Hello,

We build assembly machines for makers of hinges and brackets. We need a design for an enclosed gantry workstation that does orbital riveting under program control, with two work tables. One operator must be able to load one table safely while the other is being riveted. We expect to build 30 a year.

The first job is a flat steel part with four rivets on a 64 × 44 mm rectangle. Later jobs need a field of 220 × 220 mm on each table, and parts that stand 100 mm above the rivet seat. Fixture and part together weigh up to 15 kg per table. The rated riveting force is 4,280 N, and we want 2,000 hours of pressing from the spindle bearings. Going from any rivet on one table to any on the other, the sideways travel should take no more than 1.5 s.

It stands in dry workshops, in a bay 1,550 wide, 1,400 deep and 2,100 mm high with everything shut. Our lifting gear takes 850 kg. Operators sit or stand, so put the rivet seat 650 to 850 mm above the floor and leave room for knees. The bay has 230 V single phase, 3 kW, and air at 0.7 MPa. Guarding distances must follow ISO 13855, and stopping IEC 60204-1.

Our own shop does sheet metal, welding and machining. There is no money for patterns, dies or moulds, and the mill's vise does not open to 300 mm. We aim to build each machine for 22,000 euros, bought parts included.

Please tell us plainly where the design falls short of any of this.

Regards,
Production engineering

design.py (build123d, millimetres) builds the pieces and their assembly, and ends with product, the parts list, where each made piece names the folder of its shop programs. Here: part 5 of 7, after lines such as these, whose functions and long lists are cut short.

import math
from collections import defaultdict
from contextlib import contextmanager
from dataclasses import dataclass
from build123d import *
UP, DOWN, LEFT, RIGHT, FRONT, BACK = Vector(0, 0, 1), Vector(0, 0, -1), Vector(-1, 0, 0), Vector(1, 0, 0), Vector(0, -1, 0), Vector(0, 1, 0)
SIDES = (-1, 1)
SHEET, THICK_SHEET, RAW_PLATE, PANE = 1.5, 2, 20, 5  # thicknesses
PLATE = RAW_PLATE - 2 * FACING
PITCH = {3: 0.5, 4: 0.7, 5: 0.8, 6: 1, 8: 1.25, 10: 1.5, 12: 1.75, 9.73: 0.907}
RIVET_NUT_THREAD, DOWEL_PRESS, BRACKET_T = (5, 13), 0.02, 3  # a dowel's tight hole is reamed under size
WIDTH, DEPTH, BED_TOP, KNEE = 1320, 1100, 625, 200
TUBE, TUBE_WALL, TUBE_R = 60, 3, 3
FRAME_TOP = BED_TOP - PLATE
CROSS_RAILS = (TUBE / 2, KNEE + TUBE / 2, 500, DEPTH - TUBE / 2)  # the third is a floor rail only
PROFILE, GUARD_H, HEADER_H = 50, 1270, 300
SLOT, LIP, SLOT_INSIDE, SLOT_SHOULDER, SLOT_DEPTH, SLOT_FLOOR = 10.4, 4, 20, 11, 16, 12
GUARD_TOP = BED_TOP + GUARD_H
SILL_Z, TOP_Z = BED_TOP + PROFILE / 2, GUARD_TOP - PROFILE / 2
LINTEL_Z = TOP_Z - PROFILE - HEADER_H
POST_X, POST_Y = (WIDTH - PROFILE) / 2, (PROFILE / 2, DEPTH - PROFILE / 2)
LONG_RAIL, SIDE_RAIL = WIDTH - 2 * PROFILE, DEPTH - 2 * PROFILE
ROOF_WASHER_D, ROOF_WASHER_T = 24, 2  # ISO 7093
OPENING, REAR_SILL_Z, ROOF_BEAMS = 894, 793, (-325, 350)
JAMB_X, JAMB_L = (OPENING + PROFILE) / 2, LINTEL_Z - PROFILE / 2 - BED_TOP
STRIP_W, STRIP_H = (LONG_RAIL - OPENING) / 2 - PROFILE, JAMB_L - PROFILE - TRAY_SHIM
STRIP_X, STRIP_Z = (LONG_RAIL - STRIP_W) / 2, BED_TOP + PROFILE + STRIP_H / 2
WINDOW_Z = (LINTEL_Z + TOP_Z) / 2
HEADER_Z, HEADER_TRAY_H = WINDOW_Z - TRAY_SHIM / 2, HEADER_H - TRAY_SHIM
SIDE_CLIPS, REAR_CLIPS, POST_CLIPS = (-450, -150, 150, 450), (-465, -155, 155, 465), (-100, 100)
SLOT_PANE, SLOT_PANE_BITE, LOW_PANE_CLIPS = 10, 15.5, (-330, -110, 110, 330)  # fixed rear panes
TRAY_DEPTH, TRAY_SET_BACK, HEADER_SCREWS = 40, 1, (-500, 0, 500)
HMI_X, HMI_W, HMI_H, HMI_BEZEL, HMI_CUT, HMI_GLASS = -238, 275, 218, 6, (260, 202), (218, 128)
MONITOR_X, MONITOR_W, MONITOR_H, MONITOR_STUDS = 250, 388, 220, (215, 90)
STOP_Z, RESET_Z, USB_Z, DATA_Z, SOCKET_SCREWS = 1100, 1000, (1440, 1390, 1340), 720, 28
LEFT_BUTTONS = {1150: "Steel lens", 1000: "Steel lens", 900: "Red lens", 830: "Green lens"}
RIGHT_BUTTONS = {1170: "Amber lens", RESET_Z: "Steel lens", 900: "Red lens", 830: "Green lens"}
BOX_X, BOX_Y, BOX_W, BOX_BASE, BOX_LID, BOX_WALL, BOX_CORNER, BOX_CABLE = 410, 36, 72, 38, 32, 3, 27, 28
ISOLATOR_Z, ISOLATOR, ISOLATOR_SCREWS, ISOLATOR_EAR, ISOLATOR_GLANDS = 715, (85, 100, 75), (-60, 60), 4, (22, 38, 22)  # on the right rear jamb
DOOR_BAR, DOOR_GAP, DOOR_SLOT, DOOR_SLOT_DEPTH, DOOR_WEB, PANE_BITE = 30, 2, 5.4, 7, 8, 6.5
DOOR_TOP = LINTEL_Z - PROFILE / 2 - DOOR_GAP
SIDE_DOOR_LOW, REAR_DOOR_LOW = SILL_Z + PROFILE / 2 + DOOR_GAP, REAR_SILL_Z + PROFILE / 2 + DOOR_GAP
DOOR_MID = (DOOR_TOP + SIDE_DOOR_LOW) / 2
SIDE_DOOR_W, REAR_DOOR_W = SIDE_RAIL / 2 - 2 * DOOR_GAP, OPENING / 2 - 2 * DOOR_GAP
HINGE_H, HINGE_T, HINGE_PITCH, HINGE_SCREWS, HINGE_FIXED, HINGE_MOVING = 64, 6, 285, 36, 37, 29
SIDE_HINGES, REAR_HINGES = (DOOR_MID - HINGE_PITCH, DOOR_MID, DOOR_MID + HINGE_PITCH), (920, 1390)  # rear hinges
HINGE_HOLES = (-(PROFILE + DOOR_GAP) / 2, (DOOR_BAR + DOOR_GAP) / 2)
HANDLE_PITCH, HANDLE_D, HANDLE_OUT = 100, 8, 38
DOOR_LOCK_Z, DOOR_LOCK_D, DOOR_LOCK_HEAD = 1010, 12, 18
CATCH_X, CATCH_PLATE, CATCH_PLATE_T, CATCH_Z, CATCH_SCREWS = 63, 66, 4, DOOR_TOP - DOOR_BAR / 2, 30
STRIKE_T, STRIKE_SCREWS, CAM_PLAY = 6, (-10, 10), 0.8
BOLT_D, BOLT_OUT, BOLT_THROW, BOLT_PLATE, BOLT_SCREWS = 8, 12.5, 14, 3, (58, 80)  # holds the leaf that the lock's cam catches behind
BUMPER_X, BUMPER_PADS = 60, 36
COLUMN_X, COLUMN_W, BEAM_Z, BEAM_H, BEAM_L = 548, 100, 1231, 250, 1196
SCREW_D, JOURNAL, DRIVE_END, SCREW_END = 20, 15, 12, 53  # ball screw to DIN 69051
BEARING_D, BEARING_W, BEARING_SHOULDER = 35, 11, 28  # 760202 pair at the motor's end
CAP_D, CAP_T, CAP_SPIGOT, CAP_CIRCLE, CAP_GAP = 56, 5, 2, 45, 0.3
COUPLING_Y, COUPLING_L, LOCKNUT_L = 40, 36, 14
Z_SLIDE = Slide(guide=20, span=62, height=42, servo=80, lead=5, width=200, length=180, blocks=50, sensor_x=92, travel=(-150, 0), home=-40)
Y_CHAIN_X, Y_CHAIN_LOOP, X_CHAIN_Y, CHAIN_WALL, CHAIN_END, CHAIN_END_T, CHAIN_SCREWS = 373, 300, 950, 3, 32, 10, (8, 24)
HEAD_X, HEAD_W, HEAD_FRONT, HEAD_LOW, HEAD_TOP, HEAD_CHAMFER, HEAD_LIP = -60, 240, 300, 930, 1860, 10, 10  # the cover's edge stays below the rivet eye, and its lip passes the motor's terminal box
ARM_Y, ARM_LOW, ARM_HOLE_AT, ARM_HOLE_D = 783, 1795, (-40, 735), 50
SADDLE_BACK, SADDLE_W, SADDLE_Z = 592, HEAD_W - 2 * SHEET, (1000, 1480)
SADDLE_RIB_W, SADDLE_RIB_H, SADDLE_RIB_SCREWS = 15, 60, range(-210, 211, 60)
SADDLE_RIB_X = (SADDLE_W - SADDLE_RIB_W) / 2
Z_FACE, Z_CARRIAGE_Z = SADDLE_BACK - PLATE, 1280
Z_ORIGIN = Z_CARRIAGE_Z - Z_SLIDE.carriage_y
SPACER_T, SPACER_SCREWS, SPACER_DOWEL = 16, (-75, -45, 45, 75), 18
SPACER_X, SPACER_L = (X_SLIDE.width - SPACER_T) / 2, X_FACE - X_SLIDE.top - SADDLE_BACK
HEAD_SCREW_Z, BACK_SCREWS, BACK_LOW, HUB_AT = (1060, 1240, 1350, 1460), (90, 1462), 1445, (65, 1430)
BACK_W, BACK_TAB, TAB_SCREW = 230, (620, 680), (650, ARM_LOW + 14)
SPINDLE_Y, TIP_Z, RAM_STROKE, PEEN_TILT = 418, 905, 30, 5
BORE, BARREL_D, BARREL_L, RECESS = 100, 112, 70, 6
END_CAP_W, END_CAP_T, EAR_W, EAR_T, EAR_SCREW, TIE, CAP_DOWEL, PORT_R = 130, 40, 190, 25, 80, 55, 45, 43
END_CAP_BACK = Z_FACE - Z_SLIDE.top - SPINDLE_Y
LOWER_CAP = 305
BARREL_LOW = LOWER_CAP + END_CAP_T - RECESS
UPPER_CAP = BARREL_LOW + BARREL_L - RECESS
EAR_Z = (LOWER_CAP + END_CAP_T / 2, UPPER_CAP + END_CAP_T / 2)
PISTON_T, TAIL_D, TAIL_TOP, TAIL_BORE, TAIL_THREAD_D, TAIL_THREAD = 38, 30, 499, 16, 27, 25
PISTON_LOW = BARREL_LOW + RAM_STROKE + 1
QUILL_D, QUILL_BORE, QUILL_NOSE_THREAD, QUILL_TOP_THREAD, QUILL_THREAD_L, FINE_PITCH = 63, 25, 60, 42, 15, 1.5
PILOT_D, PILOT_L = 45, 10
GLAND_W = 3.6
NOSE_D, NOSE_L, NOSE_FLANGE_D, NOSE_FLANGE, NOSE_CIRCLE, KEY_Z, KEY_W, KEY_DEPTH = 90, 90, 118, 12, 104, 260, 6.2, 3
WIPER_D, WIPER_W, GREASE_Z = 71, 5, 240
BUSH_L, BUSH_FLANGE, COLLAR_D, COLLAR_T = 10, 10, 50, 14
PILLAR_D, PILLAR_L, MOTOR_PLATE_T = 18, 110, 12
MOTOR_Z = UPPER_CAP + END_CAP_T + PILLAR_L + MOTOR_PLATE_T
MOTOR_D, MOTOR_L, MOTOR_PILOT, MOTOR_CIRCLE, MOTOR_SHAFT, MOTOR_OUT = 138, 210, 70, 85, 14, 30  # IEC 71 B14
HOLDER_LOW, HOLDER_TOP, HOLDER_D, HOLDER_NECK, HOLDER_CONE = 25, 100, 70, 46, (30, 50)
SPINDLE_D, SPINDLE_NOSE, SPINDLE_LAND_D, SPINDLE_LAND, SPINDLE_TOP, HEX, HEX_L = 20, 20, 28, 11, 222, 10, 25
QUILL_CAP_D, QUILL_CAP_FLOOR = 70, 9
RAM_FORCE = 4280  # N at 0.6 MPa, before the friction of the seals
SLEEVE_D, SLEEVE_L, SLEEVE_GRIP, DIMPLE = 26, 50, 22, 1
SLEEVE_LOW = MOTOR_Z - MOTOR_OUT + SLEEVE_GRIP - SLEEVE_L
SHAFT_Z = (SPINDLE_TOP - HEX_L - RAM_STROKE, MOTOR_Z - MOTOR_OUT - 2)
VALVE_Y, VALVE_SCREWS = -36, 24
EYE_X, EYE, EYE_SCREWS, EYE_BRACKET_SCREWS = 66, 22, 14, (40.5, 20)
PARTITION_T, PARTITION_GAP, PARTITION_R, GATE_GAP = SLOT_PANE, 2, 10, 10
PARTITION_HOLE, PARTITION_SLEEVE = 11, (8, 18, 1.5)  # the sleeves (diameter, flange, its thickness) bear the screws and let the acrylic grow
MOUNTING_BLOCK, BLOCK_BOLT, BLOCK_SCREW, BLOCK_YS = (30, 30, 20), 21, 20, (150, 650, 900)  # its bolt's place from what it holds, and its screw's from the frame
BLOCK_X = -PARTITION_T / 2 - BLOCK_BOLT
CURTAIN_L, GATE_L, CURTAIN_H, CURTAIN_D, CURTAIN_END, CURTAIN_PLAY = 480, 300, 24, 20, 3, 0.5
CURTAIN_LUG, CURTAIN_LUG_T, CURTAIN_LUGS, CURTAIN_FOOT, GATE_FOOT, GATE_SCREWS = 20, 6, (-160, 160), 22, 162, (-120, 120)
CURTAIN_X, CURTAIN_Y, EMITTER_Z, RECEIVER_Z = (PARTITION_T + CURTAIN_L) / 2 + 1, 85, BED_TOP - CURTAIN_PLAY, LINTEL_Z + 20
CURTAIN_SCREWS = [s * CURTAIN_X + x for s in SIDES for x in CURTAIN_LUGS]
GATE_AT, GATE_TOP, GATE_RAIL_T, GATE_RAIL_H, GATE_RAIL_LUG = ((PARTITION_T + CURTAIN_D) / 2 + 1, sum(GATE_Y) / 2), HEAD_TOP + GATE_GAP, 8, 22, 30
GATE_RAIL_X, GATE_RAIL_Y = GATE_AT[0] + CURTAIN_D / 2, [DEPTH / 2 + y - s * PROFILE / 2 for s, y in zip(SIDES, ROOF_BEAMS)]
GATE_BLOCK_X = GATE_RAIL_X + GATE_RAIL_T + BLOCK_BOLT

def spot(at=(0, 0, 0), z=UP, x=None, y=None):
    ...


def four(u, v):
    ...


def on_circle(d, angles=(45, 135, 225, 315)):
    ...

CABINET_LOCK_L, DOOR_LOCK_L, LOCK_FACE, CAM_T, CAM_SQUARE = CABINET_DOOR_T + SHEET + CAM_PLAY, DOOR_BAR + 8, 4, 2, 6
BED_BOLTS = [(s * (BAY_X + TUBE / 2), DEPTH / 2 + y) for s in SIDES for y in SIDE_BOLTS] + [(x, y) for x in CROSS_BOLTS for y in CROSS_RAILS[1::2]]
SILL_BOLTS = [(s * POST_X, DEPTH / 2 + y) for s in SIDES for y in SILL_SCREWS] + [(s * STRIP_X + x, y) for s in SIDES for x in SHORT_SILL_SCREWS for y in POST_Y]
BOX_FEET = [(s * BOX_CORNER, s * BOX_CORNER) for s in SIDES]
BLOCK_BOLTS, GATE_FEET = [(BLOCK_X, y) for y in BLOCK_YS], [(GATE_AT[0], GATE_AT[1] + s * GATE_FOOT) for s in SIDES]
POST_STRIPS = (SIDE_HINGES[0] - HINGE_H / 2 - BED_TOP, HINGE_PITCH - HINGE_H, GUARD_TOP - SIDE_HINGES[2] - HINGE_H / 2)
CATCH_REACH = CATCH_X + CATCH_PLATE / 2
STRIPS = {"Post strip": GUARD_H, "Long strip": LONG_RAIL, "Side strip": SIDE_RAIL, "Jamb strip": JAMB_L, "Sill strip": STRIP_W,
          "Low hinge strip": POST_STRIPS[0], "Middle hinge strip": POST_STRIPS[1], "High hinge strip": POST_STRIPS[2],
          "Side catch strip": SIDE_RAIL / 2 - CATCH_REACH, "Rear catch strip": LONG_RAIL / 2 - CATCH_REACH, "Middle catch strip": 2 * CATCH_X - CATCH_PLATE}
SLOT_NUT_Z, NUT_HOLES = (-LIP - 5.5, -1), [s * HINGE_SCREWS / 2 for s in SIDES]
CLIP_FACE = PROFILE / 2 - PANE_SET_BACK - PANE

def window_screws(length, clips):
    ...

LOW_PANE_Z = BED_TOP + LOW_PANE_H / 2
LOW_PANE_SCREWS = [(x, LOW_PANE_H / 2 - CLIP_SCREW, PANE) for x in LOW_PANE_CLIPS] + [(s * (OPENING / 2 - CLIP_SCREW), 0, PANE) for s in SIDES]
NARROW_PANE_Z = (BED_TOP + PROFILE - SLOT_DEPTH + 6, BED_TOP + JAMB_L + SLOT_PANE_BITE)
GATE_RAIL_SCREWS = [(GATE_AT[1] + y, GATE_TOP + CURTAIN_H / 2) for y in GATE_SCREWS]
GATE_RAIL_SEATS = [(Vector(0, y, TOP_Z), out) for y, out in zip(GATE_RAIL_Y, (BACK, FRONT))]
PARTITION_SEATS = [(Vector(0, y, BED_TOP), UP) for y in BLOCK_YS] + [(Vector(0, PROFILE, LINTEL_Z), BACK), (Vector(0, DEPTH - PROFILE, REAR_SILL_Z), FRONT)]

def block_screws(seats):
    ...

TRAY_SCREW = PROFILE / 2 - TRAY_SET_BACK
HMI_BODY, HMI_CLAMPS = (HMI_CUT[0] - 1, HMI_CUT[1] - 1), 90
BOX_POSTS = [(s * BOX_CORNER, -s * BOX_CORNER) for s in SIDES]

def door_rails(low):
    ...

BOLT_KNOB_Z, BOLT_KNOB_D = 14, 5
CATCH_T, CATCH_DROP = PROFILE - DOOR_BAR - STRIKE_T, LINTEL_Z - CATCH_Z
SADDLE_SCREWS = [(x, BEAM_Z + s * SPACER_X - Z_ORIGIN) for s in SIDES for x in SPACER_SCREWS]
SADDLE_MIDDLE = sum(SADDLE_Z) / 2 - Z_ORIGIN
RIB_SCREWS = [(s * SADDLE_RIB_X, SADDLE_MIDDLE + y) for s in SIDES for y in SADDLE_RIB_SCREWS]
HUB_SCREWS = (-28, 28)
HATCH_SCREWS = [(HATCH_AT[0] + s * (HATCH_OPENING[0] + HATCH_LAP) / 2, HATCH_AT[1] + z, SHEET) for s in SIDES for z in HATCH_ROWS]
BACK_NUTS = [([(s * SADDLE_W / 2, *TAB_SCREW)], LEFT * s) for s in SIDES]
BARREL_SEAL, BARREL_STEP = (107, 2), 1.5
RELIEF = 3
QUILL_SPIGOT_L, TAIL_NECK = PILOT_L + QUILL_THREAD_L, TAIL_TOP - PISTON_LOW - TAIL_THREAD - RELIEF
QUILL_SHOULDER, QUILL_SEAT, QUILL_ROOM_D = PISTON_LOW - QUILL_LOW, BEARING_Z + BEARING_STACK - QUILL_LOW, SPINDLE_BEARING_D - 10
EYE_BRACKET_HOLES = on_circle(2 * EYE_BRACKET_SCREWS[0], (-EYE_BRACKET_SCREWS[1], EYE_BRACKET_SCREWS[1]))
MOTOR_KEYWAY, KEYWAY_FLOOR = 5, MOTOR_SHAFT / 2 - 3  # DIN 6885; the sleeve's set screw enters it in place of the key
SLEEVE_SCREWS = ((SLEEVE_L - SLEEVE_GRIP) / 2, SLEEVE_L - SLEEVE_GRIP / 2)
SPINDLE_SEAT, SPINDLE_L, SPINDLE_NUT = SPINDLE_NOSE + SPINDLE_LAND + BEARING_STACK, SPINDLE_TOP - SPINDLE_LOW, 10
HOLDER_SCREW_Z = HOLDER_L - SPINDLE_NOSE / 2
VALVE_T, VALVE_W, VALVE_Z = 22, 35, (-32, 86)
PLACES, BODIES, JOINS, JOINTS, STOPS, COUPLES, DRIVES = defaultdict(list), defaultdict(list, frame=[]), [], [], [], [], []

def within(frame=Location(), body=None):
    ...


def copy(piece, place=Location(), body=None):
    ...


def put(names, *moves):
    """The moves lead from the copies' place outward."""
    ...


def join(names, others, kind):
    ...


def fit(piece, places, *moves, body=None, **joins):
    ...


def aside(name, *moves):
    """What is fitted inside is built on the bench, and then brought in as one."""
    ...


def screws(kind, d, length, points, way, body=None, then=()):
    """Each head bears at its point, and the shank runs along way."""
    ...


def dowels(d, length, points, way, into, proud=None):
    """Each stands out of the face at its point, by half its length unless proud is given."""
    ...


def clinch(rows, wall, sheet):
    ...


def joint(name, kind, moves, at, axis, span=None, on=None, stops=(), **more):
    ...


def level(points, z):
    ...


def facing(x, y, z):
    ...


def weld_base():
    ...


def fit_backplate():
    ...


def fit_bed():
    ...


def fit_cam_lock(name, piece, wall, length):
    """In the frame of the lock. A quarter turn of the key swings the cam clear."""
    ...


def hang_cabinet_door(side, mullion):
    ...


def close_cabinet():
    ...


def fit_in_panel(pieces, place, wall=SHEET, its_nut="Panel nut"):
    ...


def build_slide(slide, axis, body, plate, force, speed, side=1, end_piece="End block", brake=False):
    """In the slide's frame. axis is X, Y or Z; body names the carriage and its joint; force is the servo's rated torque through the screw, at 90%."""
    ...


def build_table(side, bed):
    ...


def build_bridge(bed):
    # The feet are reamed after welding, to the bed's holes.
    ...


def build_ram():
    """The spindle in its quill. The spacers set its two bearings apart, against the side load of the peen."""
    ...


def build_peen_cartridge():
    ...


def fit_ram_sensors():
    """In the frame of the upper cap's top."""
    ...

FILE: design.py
def build_head():
    """In the frame of the peen's tip."""
    top, collar_z = UPPER_CAP + END_CAP_T, UPPER_CAP + END_CAP_T + BUSH_FLANGE + RAM_STROKE
    fit("Lower cap", Pos(0, 0, LOWER_CAP))
    fit("Rod seal", Pos(0, 0, LOWER_CAP + 1.5 * GLAND_W), DOWN * 20)
    nose = fit("Nose", Pos(0, 0, LOWER_CAP - NOSE_L), DOWN * 20)
    screws("Cap", 6, 25, level(on_circle(NOSE_CIRCLE), LOWER_CAP - NOSE_FLANGE), UP)
    fit("Wiper", Pos(0, 0, LOWER_CAP - NOSE_L), DOWN * 15, press=nose)
    fit("Grease nipple", spot((-NOSE_D / 2, 0, GREASE_Z), LEFT), LEFT * 15)
    with aside("ram", DOWN * 200):
        spindle, quill = build_ram()
    # The screw that keys the quill stops short of the keyway's floor; thread-locking adhesive holds it there.
    join(screws("Set", 6, 12, [(0, KEY_DEPTH - 0.5 - QUILL_D / 2 - 12, KEY_Z)], BACK), nose, "glue")
    with within(body="ram"), aside("piston", UP * 60):
        piston = fit("Piston", Pos(0, 0, PISTON_LOW))
        fit("Piston seal", Pos(0, 0, PISTON_LOW + PISTON_T / 2), DOWN * 30)
    # Anaerobic adhesive of the grade that hand tools undo seals the piston's thread, and locks the set screws that turn.
    join(piston, quill, "glue")
    with aside("barrel", UP * 170):
        barrel = fit("Barrel", Pos(0, 0, BARREL_LOW))
        for z, way in ((BARREL_STEP / 2, DOWN), (BARREL_L - BARREL_STEP / 2, UP)):
            fit("Barrel seal", Pos(0, 0, BARREL_LOW + z), way * 10)
    with aside("upper cap", UP * 110):
        cap = fit("Upper cap", Pos(0, 0, UPPER_CAP))
        fit("Tail seal", Pos(0, 0, top - BUSH_L - GLAND_W / 2), UP * 20)
        bush = fit("Tail bush", Pos(0, 0, top - BUSH_L), UP * 20, press=cap)
    screws("Cap", 8, 110, level(four(TIE, TIE), LOWER_CAP + 6), UP)
    collar = fit("Stop collar", Pos(0, 0, collar_z), UP * 25, body="ram")
    fit("Collar screw", spot((0, -TAIL_THREAD_D / 2 - 10, collar_z + COLLAR_T / 2), FRONT), FRONT * 15, body="ram")
    with within(Pos(0, 0, top)):
        fit_ram_sensors()
    fit("Pillar", [Pos(p) for p in level(four(TIE, TIE), top)], UP * 30)
    with aside("spindle drive", UP * 420):
        motor = put([copy("Spindle motor", Pos(0, 0, MOTOR_Z)), copy("Spindle motor rotor", Pos(0, 0, MOTOR_Z), "rotor")])
        fit("Motor plate", Pos(0, 0, MOTOR_Z - MOTOR_PLATE_T), DOWN * 40)
        screws("Cap", 6, 20, level(on_circle(MOTOR_CIRCLE), MOTOR_Z - MOTOR_PLATE_T), UP)
        with within(body="rotor"):
            sleeve = fit("Drive sleeve", Pos(0, 0, SLEEVE_LOW), DOWN * 30)
            shaft = fit("Drive shaft", Pos(0, 0, SHAFT_Z[0]), DOWN * 40)
            join(screws("Set", 5, 8, [(0, -r - 8, SLEEVE_LOW + z) for r, z in zip((HEX / 2 - DIMPLE, KEYWAY_FLOOR), SLEEVE_SCREWS)], BACK), sleeve, "glue")
    screws("Cap", 8, 140, level(four(TIE, TIE), MOTOR_Z), DOWN)
    with within(body="spindle"):
        with aside("peen cartridge", DOWN * 40):
            holder = build_peen_cartridge()
        for way in (FRONT, LEFT):
            join(screws("Set", 6, 12, [way * (SPINDLE_D / 2 + 12) + UP * (HOLDER_LOW + HOLDER_SCREW_Z)], -way), holder, "glue")
    joint("ram", "slide", "ram", (0, 0, PISTON_LOW), UP, (-RAM_STROKE, 0), stops=[(-RAM_STROKE, collar + bush), (0, piston + cap)])
    joint("spindle", "hinge", "rotor", (0, 0, MOTOR_Z), UP)
    COUPLES.append({"follows": "spindle bearing", "drive": "spindle", "ratio": 1, "between": spindle + shaft})
    DRIVES.append({"joint": "ram", "by": barrel + piston, "rated": RAM_FORCE, "peak": 5000, "speed": 30})  # the peak with the regulator at 0.7 MPa
    DRIVES.append({"joint": "spindle", "by": motor, "rated": 2.5, "peak": 5, "speed": 8400})


def build_saddle(x_carriage):
    with within(Pos(HEAD_X, 0, 0), "saddle"):
        for z in (BEAM_Z + s * SPACER_X for s in SIDES):
            dowels(6, 16, [(SPACER_DOWEL, SADDLE_BACK + SPACER_L, z)], FRONT, x_carriage)
            with aside("saddle spacer", FRONT * 100):
                dowels(6, 16, [(SPACER_DOWEL, SADDLE_BACK, z)], FRONT, fit("Saddle spacer", spot((0, SADDLE_BACK + SPACER_L / 2, z), RIGHT, UP)))
        with within(spot((0, Z_FACE, Z_ORIGIN), FRONT, RIGHT)):
            plate = fit("Saddle", Location(), UP * 40)
            screws("Cap", 8, 110, level(SADDLE_SCREWS, -9), DOWN)
            carriage = build_slide(Z_SLIDE, "Z", "head", plate, 2700, 250, brake=True)
            fit("Saddle rib", [spot((s * SADDLE_RIB_X, SADDLE_MIDDLE, SADDLE_RIB_H / 2), BACK, y=UP) for s in SIDES], UP * 80)
            screws("Cap", 6, 70, level(RIB_SCREWS, SADDLE_RIB_H), DOWN)
            fit("Sensor hub", Pos(HUB_AT[0], HUB_AT[1] - Z_ORIGIN), UP * 40)
            screws("Cap", 4, 16, [(HUB_AT[0], HUB_AT[1] - Z_ORIGIN + y, 6) for y in HUB_SCREWS], DOWN)
        with within(Pos(0, SPINDLE_Y, TIP_Z), "head"):
            dowels(8, 20, [(s * CAP_DOWEL, END_CAP_BACK, EAR_Z[0]) for s in SIDES], FRONT, carriage)
            with aside("riveting head", FRONT * 150):
                build_head()
            screws("Cap", 10, 45, [(s * EAR_SCREW, END_CAP_BACK - EAR_T, z) for s in SIDES for z in EAR_Z], BACK)
            for piece, z in zip(("Check valve", "Flow control"), EAR_Z):
                fit(piece, spot((END_CAP_W / 2, 0, z), RIGHT, BACK), RIGHT * 20)
            with within(spot((END_CAP_W / 2, VALVE_Y, EAR_Z[1]), RIGHT, y=UP)):
                fit("Ram valve", Location(), UP * 30)
                screws("Cap", 4, 30, [(0, s * VALVE_SCREWS / 2, VALVE_T) for s in SIDES], DOWN)
            with within(Pos(0, 0, LOWER_CAP - NOSE_L - BRACKET_T)):
                with aside("rivet eye", RIGHT * 60):
                    fit("Eye bracket", Location())
                    fit("Rivet eye", Pos(EYE_X, 0, 0), DOWN * 20)
                    screws("Cap", 3, 10, [(EYE_X, s * EYE_SCREWS / 2, BRACKET_T) for s in SIDES], DOWN)
                screws("Cap", 4, 10, level(EYE_BRACKET_HOLES, 0), UP, then=[DOWN * 20, RIGHT * 140])
        with aside("head back", BACK * 40):
            back = fit("Head back", Location())
            clinch(BACK_NUTS, SHEET, back)
            fit("Arm grommet", spot((*ARM_HOLE_AT, ARM_LOW), DOWN), DOWN * 15, snap=back)
        screws("Button", 5, 10, [(s * BACK_SCREWS[0], SADDLE_BACK + SHEET, BACK_SCREWS[1]) for s in SIDES], FRONT)


def fit_head_cover():
    """It is lowered over the head once the partition is in, which could not slide in under its edge."""
    with within(Pos(HEAD_X, 0, 0), "saddle"):
        with aside("head cover", FRONT * 5, UP * 960):
            cover = fit("Head cover", Location())
            fit("Head cheek", spot((-HEAD_W / 2, 0, 0), RIGHT, BACK), LEFT * 20, weld=cover)
            with within(spot((SADDLE_W / 2, 0, 0), RIGHT, BACK)):
                clinch([(HATCH_SCREWS, DOWN)], SHEET, fit("Hatch cheek", Location(), UP * 20, weld=cover))
        for s in SIDES:
            screws("Button", 4, 10, [(s * HEAD_W / 2, SADDLE_BACK - PLATE / 2, z) for z in HEAD_SCREW_Z], LEFT * s)
            screws("Button", 4, 6, [(s * HEAD_W / 2, *TAB_SCREW)], LEFT * s)
        with within(spot((HEAD_W / 2, 0, 0), RIGHT, BACK)):
            fit("Head hatch", Location(), UP * 20)
            screws("Button", 4, 6, HATCH_SCREWS, DOWN)


def fit_blocks(seats, face_x, toward):
    """Each stands on its seat, and faces the plate at face_x."""
    w, h, _ = MOUNTING_BLOCK
    fit("Mounting block", [spot(at + RIGHT * face_x - toward * w / 2 + out * h / 2, out.cross(toward), toward) for at, out in seats], -toward * 30)


def bolt_blocks(seats, x):
    for at, out in seats:
        screws("Button", 5, 40, [at + RIGHT * x + out * MOUNTING_BLOCK[1]], -out)


def fit_partition():
    """It slides in from the front, between the tables, before the guard goes up."""
    with aside("partition", UP, FRONT * DEPTH):
        face, holes = spot((-PARTITION_T / 2, 0, 0), RIGHT, BACK), block_screws(PARTITION_SEATS)
        fit("Partition", face)
        with within(face):
            fit("Partition sleeve", [Pos(p) for p in holes], UP * 20)
        fit_blocks(PARTITION_SEATS, -PARTITION_T / 2, RIGHT)
        with within(face * Pos(0, 0, PARTITION_T + PARTITION_SLEEVE[2])):
            screws("Button", 5, 20, holes, DOWN)
    bolt_blocks(PARTITION_SEATS[:len(BLOCK_YS)], BLOCK_X)
    fit("Gate curtain emitter", spot((*GATE_AT, BED_TOP + CURTAIN_H), UP, BACK), UP * 40, FRONT * DEPTH)
    screws("Cap", 5, 16, level(GATE_FEET, BED_TOP + CURTAIN_LUG_T), DOWN, then=[UP * 30, FRONT * DEPTH])


def fit_gate_rail():
    with aside("gate rail", UP * 60):
        face = spot((GATE_RAIL_X, 0, 0), RIGHT, BACK)
        fit("Gate rail", face)
        fit_blocks(GATE_RAIL_SEATS, GATE_RAIL_X + GATE_RAIL_T, LEFT)
        with within(face):
            screws("Button", 5, 16, block_screws(GATE_RAIL_SEATS), UP)
        fit("Gate curtain receiver", spot((*GATE_AT, GATE_TOP), UP, BACK), LEFT * 30)
        with within(face):
            screws("Cap", 4, 30, level(GATE_RAIL_SCREWS, -CURTAIN_D), UP)
    bolt_blocks(GATE_RAIL_SEATS, GATE_BLOCK_X)


def snap_strips(profile, at, along, strips):
    """Each strip is (piece, face, places along the member)."""
    for strip, face, places in strips:
        fit(strip, [spot(Vector(at) + face * PROFILE / 2 + along * place, along, y=face) for place in places], face * 15, snap=profile)


def slide_in(at, along, length, fittings):
    """Fittings (piece, face, places along the member, outside) slide into the slots from the member's end."""
    for fitting, face, places, out in fittings:
        for place in sorted(places):
            fit(fitting, spot(Vector(at) + face * PROFILE / 2 + along * place, face, out), along * (length / 2 - place + 30))


def member(piece, at, along, length, ends=SIDES, fittings=(), strips=()):
    """A guard member with its core screws."""
    at = Vector(at)
    profile = fit(piece, spot(at, along, y=UP) if along != UP else Pos(at))
    slide_in(at, along, length, fittings)
    snap_strips(profile, at, along, strips)
    for end in ends:
        screws("Button", 8, 20, [at + along * end * (length / 2 + LIP)], along * -end)
    return profile


def catch_fittings(inward, length, strip):
    run = (length / 2 + CATCH_REACH) / 2
    return [("Double slot nut", inward, [s * CATCH_X for s in SIDES], UP)], [(strip, inward, [s * run for s in SIDES]), ("Middle catch strip", inward, [0])]


def build_rear_frame():
    """Its core screws are tightened before the panes and clips cover their key holes."""
    lintel, jamb_z = (0, POST_Y[1], LINTEL_Z), BED_TOP + JAMB_L / 2
    nuts, strips = catch_fittings(FRONT, LONG_RAIL, "Rear catch strip")
    member("Long lintel", lintel, RIGHT, LONG_RAIL, fittings=nuts, strips=strips + [("Long strip", BACK, [0])])
    for s in SIDES:
        nuts = [("Slot nut", BACK, [ISOLATOR_Z + z - jamb_z for z in ISOLATOR_SCREWS], RIGHT)] * (s > 0) + [("Double slot nut", BACK, [z - jamb_z for z in REAR_HINGES], RIGHT)]
        with aside("rear jamb", RIGHT * s * 200):
            member("Jamb", (s * JAMB_X, POST_Y[1], jamb_z), UP, JAMB_L, (1,), nuts)
    with aside("rear sill", DOWN * 220):
        member("Rear sill", (0, POST_Y[1], REAR_SILL_Z), RIGHT, OPENING, fittings=[("Pane clip", DOWN, LOW_PANE_CLIPS, BACK), ("Door bumper", UP, [s * BUMPER_X for s in SIDES], BACK), ("Slot nut", FRONT, [BLOCK_X], UP)])
        screws("Set", 5, SLOT_DEPTH, [(s * BUMPER_X, POST_Y[1], REAR_SILL_Z + PROFILE / 2) for s in SIDES], DOWN)
    fit("Pane clip", [spot((s * OPENING / 2, POST_Y[1], LOW_PANE_Z), LEFT * s, BACK) for s in SIDES], DOWN * 100)
    for s in SIDES:
        fit("Narrow pane", spot((s * STRIP_X, POST_Y[1] + SLOT_PANE / 2, sum(NARROW_PANE_Z) / 2), FRONT, RIGHT), RIGHT * s * 140)
    slide_in(lintel, RIGHT, LONG_RAIL, [("Pane clip", UP, REAR_CLIPS, BACK)])


def build_guard():
    faces, mid_z, jamb_z = (FRONT, BACK), BED_TOP + GUARD_H / 2, BED_TOP + JAMB_L / 2
    for s in SIDES:
        with aside("side sill", UP * 60):
            member("Side sill", (s * POST_X, DEPTH / 2, SILL_Z), BACK * s, SIDE_RAIL, strips=[("Side strip", face, [0]) for face in (LEFT, RIGHT)])
        for y, out in zip(POST_Y, faces):
            with aside("short sill", UP * 60):
                member("Short sill", (s * STRIP_X, y, SILL_Z), RIGHT, STRIP_W, fittings=[("Slot nut", UP, [0], out)] * (out == FRONT), strips=[("Sill strip", out, [0])])
    screws("Cap", 6, 50, level(SILL_BOLTS, SILL_Z + PROFILE / 2 - SLOT_DEPTH), DOWN)
    hinge_zs, posts, jambs, roof_sides = [z - mid_z for z in SIDE_HINGES], {}, {}, {}
    for s in SIDES:
        for y in POST_Y:
            with aside("post", UP * 100):
                posts[s, y] = member("Post", (s * POST_X, y, mid_z), UP, GUARD_H, (), [("Double slot nut", RIGHT * s, hinge_zs, BACK)])
    with aside("front frame", UP * GUARD_H):
        member("Long lintel", (0, POST_Y[0], LINTEL_Z), RIGHT, LONG_RAIL, fittings=[("Slot nut", UP, HEADER_SCREWS, FRONT), ("Slot nut", BACK, [*CURTAIN_SCREWS, BLOCK_X], UP)], strips=[("Long strip", FRONT, [0])])
        for s in SIDES:
            with aside("front jamb", RIGHT * s * 200):
                jambs[s] = member("Jamb", (s * JAMB_X, POST_Y[0], jamb_z), UP, JAMB_L, (1,))
            fit("Slot nut", spot((s * STRIP_X, POST_Y[0], LINTEL_Z - PROFILE / 2), DOWN, FRONT), RIGHT * s * 90)
    for s, jamb in jambs.items():
        snap_strips(jamb, (s * JAMB_X, POST_Y[0], jamb_z), UP, [("Jamb strip", FRONT, [0]), ("Jamb strip", LEFT * s, [0])])
    with aside("rear frame", UP * GUARD_H):
        build_rear_frame()
    bolt_blocks(PARTITION_SEATS[len(BLOCK_YS):], BLOCK_X)
    for s in SIDES:
        with aside("side lintel", UP * 420):
            nuts, strips = catch_fittings(LEFT * s, SIDE_RAIL, "Side catch strip")
            member("Side lintel", (s * POST_X, DEPTH / 2, LINTEL_Z), BACK, SIDE_RAIL, fittings=nuts + [("Pane clip", UP, SIDE_CLIPS, RIGHT * s)], strips=strips + [("Side strip", RIGHT * s, [0])])
        for z in POST_CLIPS:
            fit("Pane clip", [spot((s * POST_X, y - out.Y * PROFILE / 2, WINDOW_Z + z), -out, RIGHT * s) for y, out in zip(POST_Y, faces)]
                + [spot((s * LONG_RAIL / 2, POST_Y[1], WINDOW_Z + z), LEFT * s, BACK)], UP * (HEADER_H + PROFILE))
    for y, out, fittings in zip(POST_Y, faces, (("Slot nut", DOWN, HEADER_SCREWS, FRONT), ("Pane clip", DOWN, REAR_CLIPS, BACK))):
        with aside("roof rail", UP * 90):
            member("Roof rail", (0, y, TOP_Z), RIGHT, LONG_RAIL, fittings=[fittings], strips=[("Long strip", out, [0])])
    with aside("roof frame", UP * 90):
        for s in SIDES:
            with aside("roof side", FRONT * SIDE_RAIL):
                roof_sides[s] = member("Roof side rail", (s * POST_X, DEPTH / 2, TOP_Z), BACK, SIDE_RAIL, fittings=[("Pane clip", DOWN, SIDE_CLIPS, RIGHT * s)])
        for y, out in zip(ROOF_BEAMS, faces):
            with aside("roof beam", BACK * math.copysign(SIDE_RAIL / 2 + PROFILE - abs(y), y)):
                member("Roof rail", (0, DEPTH / 2 + y, TOP_Z), RIGHT, LONG_RAIL, fittings=[("Slot nut", -out, [GATE_BLOCK_X], UP)])
        fit_gate_rail()
    # These strips cover key holes, so they go on when the frame is square and tight.
    for s in SIDES:
        snap_strips(roof_sides[s], (s * POST_X, DEPTH / 2, TOP_Z), BACK, [("Side strip", RIGHT * s, [0])])
        for y, out in zip(POST_Y, faces):
            snap_strips(posts[s, y], (s * POST_X, y, mid_z), UP,
                        [("Post strip", out, [0]), ("Low hinge strip", RIGHT * s, [(POST_STRIPS[0] - GUARD_H) / 2]), ("High hinge strip", RIGHT * s, [(GUARD_H - POST_STRIPS[2]) / 2]),
                         ("Middle hinge strip", RIGHT * s, [hinge_zs[1] + t * HINGE_PITCH / 2 for t in SIDES])])


def glaze_guard():
    for piece, at, out, length, clips in [("Side window", (s * POST_X, DEPTH / 2), RIGHT * s, SIDE_RAIL, SIDE_CLIPS) for s in SIDES] + [("Rear window", (0, POST_Y[1]), BACK, LONG_RAIL, REAR_CLIPS)]:
        with within(spot(Vector(*at, WINDOW_Z) + out * CLIP_FACE, out, y=UP)):
            fit(piece, Location(), UP * 30)
            screws("Button", 5, 16, window_screws(length, clips), DOWN)
    with within(spot((0, POST_Y[1] + CLIP_FACE, LOW_PANE_Z), BACK, y=UP)):
        fit("Low pane", Location(), UP * 30)
        screws("Button", 5, 16, LOW_PANE_SCREWS, DOWN)
    with within(spot((JAMB_X, DEPTH, ISOLATOR_Z), BACK, y=UP)):
        fit("Isolator", Location(), UP * 30)
        screws("Button", 5, 12, [(0, y, ISOLATOR_EAR) for y in ISOLATOR_SCREWS], DOWN)
    fit("Roof", Pos(0, DEPTH / 2, GUARD_TOP), UP * 30)
    corners = [(s * POST_X, y) for s in SIDES for y in POST_Y]
    fit("Roof washer", [Pos(p) for p in level(corners, GUARD_TOP + PANE)], UP * 10)
    screws("Button", 8, 20, level(corners, GUARD_TOP + PANE + ROOF_WASHER_T), DOWN)


def tray_screws(places, h):
    fit("Tray shim", [spot((x, -h / 2, TRAY_SCREW), FRONT) for x in places], UP * 80)
    for s in SIDES:
        screws("Button", 5, 10, [(x, s * (h / 2 - SHEET), TRAY_SCREW) for x in places], BACK * s, then=[RIGHT * 2 * PARTITION_T, UP * 80])


def fit_controls():
    with within(facing(0, TRAY_SET_BACK, HEADER_Z)):
        with aside("header", DOWN * 60):
            header = fit("Header", Location())
            studs = [(MONITOR_X + x, y) for x, y in four(*MONITOR_STUDS)]
            fit("Monitor stud", [Pos(p) for p in level(studs, 0)], DOWN * 15, press=header)
            put([copy("Monitor", Pos(MONITOR_X, 0, SHEET)), copy("Monitor glass", Pos(MONITOR_X, 0, SHEET - 1))], UP * 50)
            fit("Monitor nut", [Pos(p) for p in level(studs, SHEET + 2)], UP * 15)
            panel = put([copy("Touch panel", Pos(HMI_X, 0, 0)), copy("Touch glass", Pos(HMI_X, 0, -HMI_BEZEL))], DOWN * 50)
            join(panel[1:], panel[:1], "glue")
            for s in SIDES:
                fit("Screen clamp", [spot((HMI_X + t * HMI_CLAMPS, s * HMI_BODY[1] / 2, 0), UP, RIGHT * s) for t in SIDES], BACK * s * 10, UP * 50, clamp=panel[:1])
        tray_screws(HEADER_SCREWS, HEADER_TRAY_H)
    for s, piece, buttons in zip(SIDES, ("Left button strip", "Right button strip"), (LEFT_BUTTONS, RIGHT_BUTTONS)):
        with within(facing(s * STRIP_X, TRAY_SET_BACK, STRIP_Z)):
            fit(piece, Location(), DOWN * 60)
            tray_screws([0], STRIP_H)
            for z, lens in buttons.items():
                fit_in_panel(["Push button", lens], Pos(0, STRIP_Z - z))
            if s > 0:
                fit_in_panel(["Stop button", "Stop mushroom"], Pos(0, STRIP_Z - STOP_Z))
                fit("USB socket", [Pos(0, STRIP_Z - z) for z in USB_Z], UP * 50)
                fit("Data socket", Pos(0, STRIP_Z - DATA_Z), UP * 50)
                screws("Button", 3, 8, [(t * SOCKET_SCREWS / 2, STRIP_Z - z, 0) for t in SIDES for z in (*USB_Z, DATA_Z)], UP)
        with within(Pos(s * BOX_X, BOX_Y, BED_TOP)):
            fit("Button box", Location(), UP * 60)
            screws("Cap", 4, 12, level(BOX_FEET, BOX_WALL), DOWN, then=[UP * 150])
            with aside("box lid", UP * 50):
                fit("Button box lid", Pos(0, 0, BOX_BASE))
                fit_in_panel(["Push button", "Green lens"], spot((0, 0, BOX_BASE + BOX_LID), DOWN), BOX_WALL)
            screws("Cap", 4, 35, level(BOX_POSTS, BOX_BASE + BOX_LID - 6), DOWN, then=[UP * 100])
    fit("Curtain emitter", [Pos(s * CURTAIN_X, CURTAIN_Y, EMITTER_Z) for s in SIDES], DOWN * 100, FRONT * KNEE)
    screws("Button", 5, 16, [(x, CURTAIN_Y + CURTAIN_FOOT, FRAME_TOP - CURTAIN_LUG_T) for x in CURTAIN_SCREWS], UP, then=[DOWN * 80, FRONT * KNEE])
    fit("Curtain receiver", [Pos(s * CURTAIN_X, CURTAIN_Y, RECEIVER_Z) for s in SIDES], BACK * 20, UP * GUARD_H)
    screws("Button", 5, 16, [(x, PROFILE + CURTAIN_LUG_T, LINTEL_Z) for x in CURTAIN_SCREWS], FRONT, then=[BACK * 60, UP * 400])

def hang_guard_door(name, edge, along, out, lock=False):
    """edge is the outer corner of the post or jamb that carries the door, at the floor."""
    kind, width, low, hinges = ("Rear", REAR_DOOR_W, REAR_DOOR_LOW, REAR_HINGES) if out == BACK else ("Side", SIDE_DOOR_W, SIDE_DOOR_LOW, SIDE_HINGES)
    pin, rails, span = Vector(*edge) + along * DOOR_GAP / 2, door_rails(low), width + DOOR_GAP

    def at(u, z, proud=0):
        return Vector(*edge) + along * u + out * (proud - DOOR_BAR / 2) + UP * z
    middle, free, catch = DOOR_GAP + width / 2, span - DOOR_BAR / 2, span + DOOR_GAP - CATCH_X
    with within(spot(at(catch, LINTEL_Z, DOOR_BAR / 2 - PROFILE), -out, y=UP)):
        with aside("door catch", UP * 80, BACK * 500):
            fit("Catch plate", Location())
            magnet = fit("Door catch", spot((0, -CATCH_DROP, 0), DOWN, RIGHT), DOWN * 20)
            screws("Button", 4, 12, [(s * CATCH_SCREWS / 2, -CATCH_DROP, CATCH_PLATE_T) for s in SIDES], DOWN)
        screws("Button", 5, 12, [(x, 0, CATCH_PLATE_T) for x in NUT_HOLES], DOWN, then=[UP * 60, BACK * 500])
    with within(body=name), aside(name, out * 80):
        fit(f"{kind} hinge stile", spot(at(DOOR_GAP + DOOR_BAR / 2, (low + DOOR_TOP) / 2), UP, -along))
        bars = [fit(piece, spot(at(middle, z), along, y=-out), along * 30) for piece, z in zip((f"{kind} door rail", f"{kind} door rail", f"{kind} door top rail"), rails)]
        with within(spot(at(catch, CATCH_Z, -DOOR_BAR / 2), -out, along)):
            strike = fit("Strike plate", Location(), UP * 20)
            screws("Sunk", 3, 12, [(x, 0, STRIKE_T) for x in STRIKE_SCREWS], DOWN)
        screws("Cap", 6, 35, [at(DOOR_GAP + DOOR_SLOT_DEPTH + 1, z) for z in rails], along)
        for piece, z0, z1 in zip(("Rear door low pane", "Rear door high pane") if kind == "Rear" else ["Side door pane"] * 2, rails, rails[1:]):
            fit(piece, spot(at(middle, (z0 + z1) / 2, -PANE / 2), out, y=UP), along * width)
        fit("Side lock stile" if lock else f"{kind} handle stile", spot(at(free, (low + DOOR_TOP) / 2), UP, along), along * 30)
        screws("Cap", 6, 35, [at(span - DOOR_SLOT_DEPTH - 1, z) for z in rails], -along)
        fit("Bow handle", spot(at(free, DOOR_MID, DOOR_BAR / 2), out, UP), out * 20)
        screws("Button", 5, 40, [at(free, DOOR_MID + s * HANDLE_PITCH / 2, -DOOR_BAR / 2) for s in SIDES], out)
        if lock:
            with within(spot(at(free, DOOR_LOCK_Z, DOOR_BAR / 2), -out, along)):
                fit_cam_lock(name + " lock", "Door lock", DOOR_BAR, DOOR_LOCK_L)
        for z in hinges:
            place = spot(pin + UP * z, along.cross(out), along)
            leaves = put([copy("Hinge door leaf", place), copy("Hinge frame leaf", place, "frame")], out * 20)
        screws("Sunk", 5, 16, [pin + along * HINGE_HOLES[1] + out * HINGE_T + UP * (z + dz) for z in hinges for dz in NUT_HOLES], -out)
    screws("Sunk", 5, 16, [pin + along * HINGE_HOLES[0] + out * HINGE_T + UP * (z + dz) for z in hinges for dz in NUT_HOLES], -out)
    first = {"after": {name + " lock": 90}} if lock else {}
    if kind == "Side" and not lock:
        with within(spot(at(free, low, -DOOR_BAR / 2), UP, y=-out), name):
            bolt = put([copy("Door bolt"), copy("Door bolt pin", body=name + " bolt")], UP * 20, BACK * 60, UP * GUARD_H)
            screws("Button", 4, 10, [(0, BOLT_PLATE, z) for z in BOLT_SCREWS], FRONT, then=[BACK * 60, UP * GUARD_H])
            joint(name + " bolt", "slide", name + " bolt", (0, BOLT_OUT, BOLT_KNOB_Z), UP, (0, BOLT_THROW), holds_by=bolt, stops=[(0, bolt), (BOLT_THROW, bolt)])
        first = {"after": {name + " bolt": BOLT_THROW}}
    bumper = [(0, bars[0] + [f"Door bumper-{1 + (edge[0] > 0)}"])] * (kind == "Rear")
    # Shut, the leaf is held by the magnet of its catch, with 40 N; open, it is left where the hand puts it
    joint(name, "hinge", name, pin + out * HINGE_T + UP * DOOR_MID, along.cross(out), (0, 180), holds_by="hand", stops=[(0, strike + magnet), *bumper, (180, leaves)], **first)


def lay_out():
    mullion = weld_base()
    fit_backplate()
    bed = fit_bed()
    rear_bolts = [p for p in BED_BOLTS if p[1] == CROSS_RAILS[-1]]
    screws("Cap", 10, 20, level(rear_bolts, FRAME_TOP - TUBE_WALL), UP, then=[DOWN * 90, BACK * 100])
    for s in SIDES:
        screws("Cap", 10, 20, level([p for p in BED_BOLTS if p[0] * s > 0 and p not in rear_bolts], FRAME_TOP - TUBE_WALL), UP, then=[DOWN * 90, RIGHT * s * 400])
        hang_cabinet_door(s, mullion)
        build_table(s, bed)
    build_saddle(build_bridge(bed))
    fit_partition()
    fit_head_cover()
    build_guard()
    fit_controls()
    for s, side in zip(SIDES, ("left", "right")):
        for k, (end, y, along) in enumerate([("front", PROFILE, BACK), ("rear", DEPTH - PROFILE, FRONT)][::s]):
            hang_guard_door(f"{side} {end} door", (s * WIDTH / 2, y), along, RIGHT * s, lock=k == 0)
        hang_guard_door(f"back {side} door", (s * OPENING / 2, DEPTH), LEFT * s, BACK)
    glaze_guard()
    close_cabinet()


# Pieces
GREY, BLUE, ALLOY, BLACKENED, BRIGHT, BLACK = "#c3c7c9 paint", "#1f8fe0 plastic", "aluminium", "blackened steel", "steel", "black plastic"
S235, DC01, AL6061, AL6063 = "mild steel S235", "steel DC01", "aluminium 6061-T6", "aluminium 6063-T6"


def made(material, finish, *names, **more):
    return {name: {"folder": name.lower().replace(" ", "_"), "material": material, "finish": finish, **more} for name in names}


def bought(what, finish, material, grams=None, threads=None):
    return {"bought": what, "finish": finish, "material": material, **({"grams": grams} if grams else {}), **({"threads": threads} if threads else {})}


def threads(d, points, way, depth, pitch=None, male=False):
    return [{"male": male, "d": d, "pitch": pitch or PITCH[d], "from": list(Vector(p)), "to": list(Vector(p) + way * depth)} for p in points]


def axial(d, z0, z1, pitch, male=False):
    return threads(d, [(0, 0, z0)], UP, z1 - z0, pitch, male)


def made_pieces():
    return {
        **made(S235, GREY, "Leg", "Base side rail", "Base cross rail", "Knee rail", "Corner pad", "Middle pad", "Side strap", "Rear strap", "Door stop", "Stop arm",
               "Bed", "Cross rib", "Side rib", "Foot", "Column", "Beam", "Beam pad", "Bulkhead", "Beam end plate"),
        **made(DC01, GREY, "Floor", "Knee wall", "Door surround", "Mullion", "Side panel", "Rear panel", "Left cabinet door", "Right cabinet door", "Header", "Left button strip", "Right button strip",
               "Left end cover", "Motor cover", "Front cover", "Hood", "Cover stay", "Chain tray", "Chain arm", "Head cheek", "Hatch cheek", "Head hatch", "Head cover", "Head back", "Y cover", "Y skirt"),
        **made("galvanised steel DX51D", "zinc steel", "Backplate"),
        **made("stainless steel 304", "stainless steel", "Catch plate", "Chain bracket", "Eye bracket", "Ram bracket"),
        **made(AL6063, ALLOY, "Post", "Side sill", "Short sill", "Rear sill", "Side lintel", "Long lintel", "Jamb", "Roof side rail", "Roof rail",
               "Side hinge stile", "Side handle stile", "Side lock stile", "Rear hinge stile", "Rear handle stile", "Side door rail", "Rear door rail",
               "Side door top rail", "Rear door top rail"),
        **made("PVC", BLUE, *STRIPS),
        **made("acrylic", "clear", "Side window", "Rear window", "Roof", "Narrow pane", "Low pane", "Side door pane", "Rear door low pane", "Rear door high pane"),
        **made(AL6061, ALLOY, "Y plate", "Rail plate", "Saddle", "Saddle spacer", "Saddle rib", "Y carriage", "X carriage", "Z carriage", "Small drive housing", "Large drive housing", "End block",
               "Y front block", "Y rear arch", "Wing", "Lower cap", "Upper cap", "Pillar", "Motor plate"),
        **made(S235, "nickel", "Table", "Nest"),
        **made("free-cutting steel 11SMnPb30", "zinc steel", "Door pivot", "Short dog", "Long dog"),
        **made("tool steel O1", BRIGHT, "Anvil", "Peen"),
        **made("steel C45", "nickel", "Barrel"),
        **made("steel C45", BRIGHT, "Drive sleeve", "Drive shaft", "Inner spacer", "Outer spacer"),
        **made("alloy steel 42CrMo4", BRIGHT, "Spindle", threads=axial(SPINDLE_D, SPINDLE_SEAT + 1, SPINDLE_SEAT + SPINDLE_NUT, 1, True)),
        **made("alloy steel 42CrMo4", BLACKENED, "Peen holder"),
        **made("alloy steel 42CrMo4", BRIGHT, "Peen socket"),
        **made("steel C45", BLACKENED, "Bearing cap"),
        **made("alloy steel 42CrMo4", BRIGHT, "Quill", threads=axial(QUILL_NOSE_THREAD, 0, QUILL_THREAD_L, FINE_PITCH, True) + axial(QUILL_TOP_THREAD, QUILL_SHOULDER + PILOT_L + RELIEF, QUILL_SHOULDER + QUILL_SPIGOT_L, FINE_PITCH, True)),
        **made("steel C45", "nickel", "Piston", threads=axial(QUILL_TOP_THREAD, PILOT_L + 0.5, QUILL_SPIGOT_L, FINE_PITCH) + axial(TAIL_THREAD_D, TAIL_TOP - PISTON_LOW - TAIL_THREAD, TAIL_TOP - PISTON_LOW, FINE_PITCH, True)),
        **made("steel C45", BLACKENED, "Quill cap", threads=axial(QUILL_NOSE_THREAD, QUILL_CAP_FLOOR + RELIEF, QUILL_CAP_FLOOR + QUILL_THREAD_L, FINE_PITCH)),
        **made("steel C45", BLACKENED, "Stop collar", threads=axial(TAIL_THREAD_D, 0, COLLAR_T, FINE_PITCH)),
        **made("cast iron", "cast iron", "Nose"),
        **made("phosphor bronze", "bronze", "Tail bush"),
        **made("FR4", "green plastic", "Interface board"),
        **made("acrylic", "clear", "Partition"), **made(AL6061, ALLOY, "Mounting block"), **made(S235, "zinc steel", "Gate rail", "Station flag"),
    }


def axis_pieces(axis, slide, servo, case_grams, rotor_grams):
    screw, seat = f"rolled ball screw 20 x {slide.lead}, C7, with flanged nut and machined ends, {axis} axis", CAP_SPIGOT + 2 * BEARING_W
    return {f"{axis} rail": bought(f"profile guide rail {slide.guide} x {slide.rail}", BRIGHT, "bearing steel 100Cr6"),
            f"{axis} ball screw": bought(screw, BRIGHT, "steel C45", threads=axial(JOURNAL, seat, seat + LOCKNUT_L + 1, 1, True)),
            f"{axis} ball nut": bought(screw, BRIGHT, "case-hardening steel 16MnCr5"),
            f"{axis} servo": bought(servo, "black paint", AL6061, case_grams), f"{axis} rotor": bought(servo, BRIGHT, "steel C45", rotor_grams)}


def chain_pieces(axis, chain, what):
    holes = [(chain["moving"] - x, 0, chain["r"] + chain["h"] / 2) for x in CHAIN_SCREWS]
    return {f"{axis} drag chain": bought(what, BLACK, "PA6-GF30"), f"{axis} chain end": bought(what, BLACK, "PA6-GF30", threads=threads(4, holes, UP, CHAIN_END_T))}


def lock_pieces(piece, what, finish, d, length):
    return {piece: bought(what, finish, "zinc", threads=axial(d, 0, length - 1, 1, True)), f"{piece} barrel": bought(what, "chrome", "zinc", threads=axial(4, length + CAM_T - 9, length + CAM_T, PITCH[4])),
            f"{piece} cam": bought(f"cam for M{d} lock", "zinc steel", S235)}
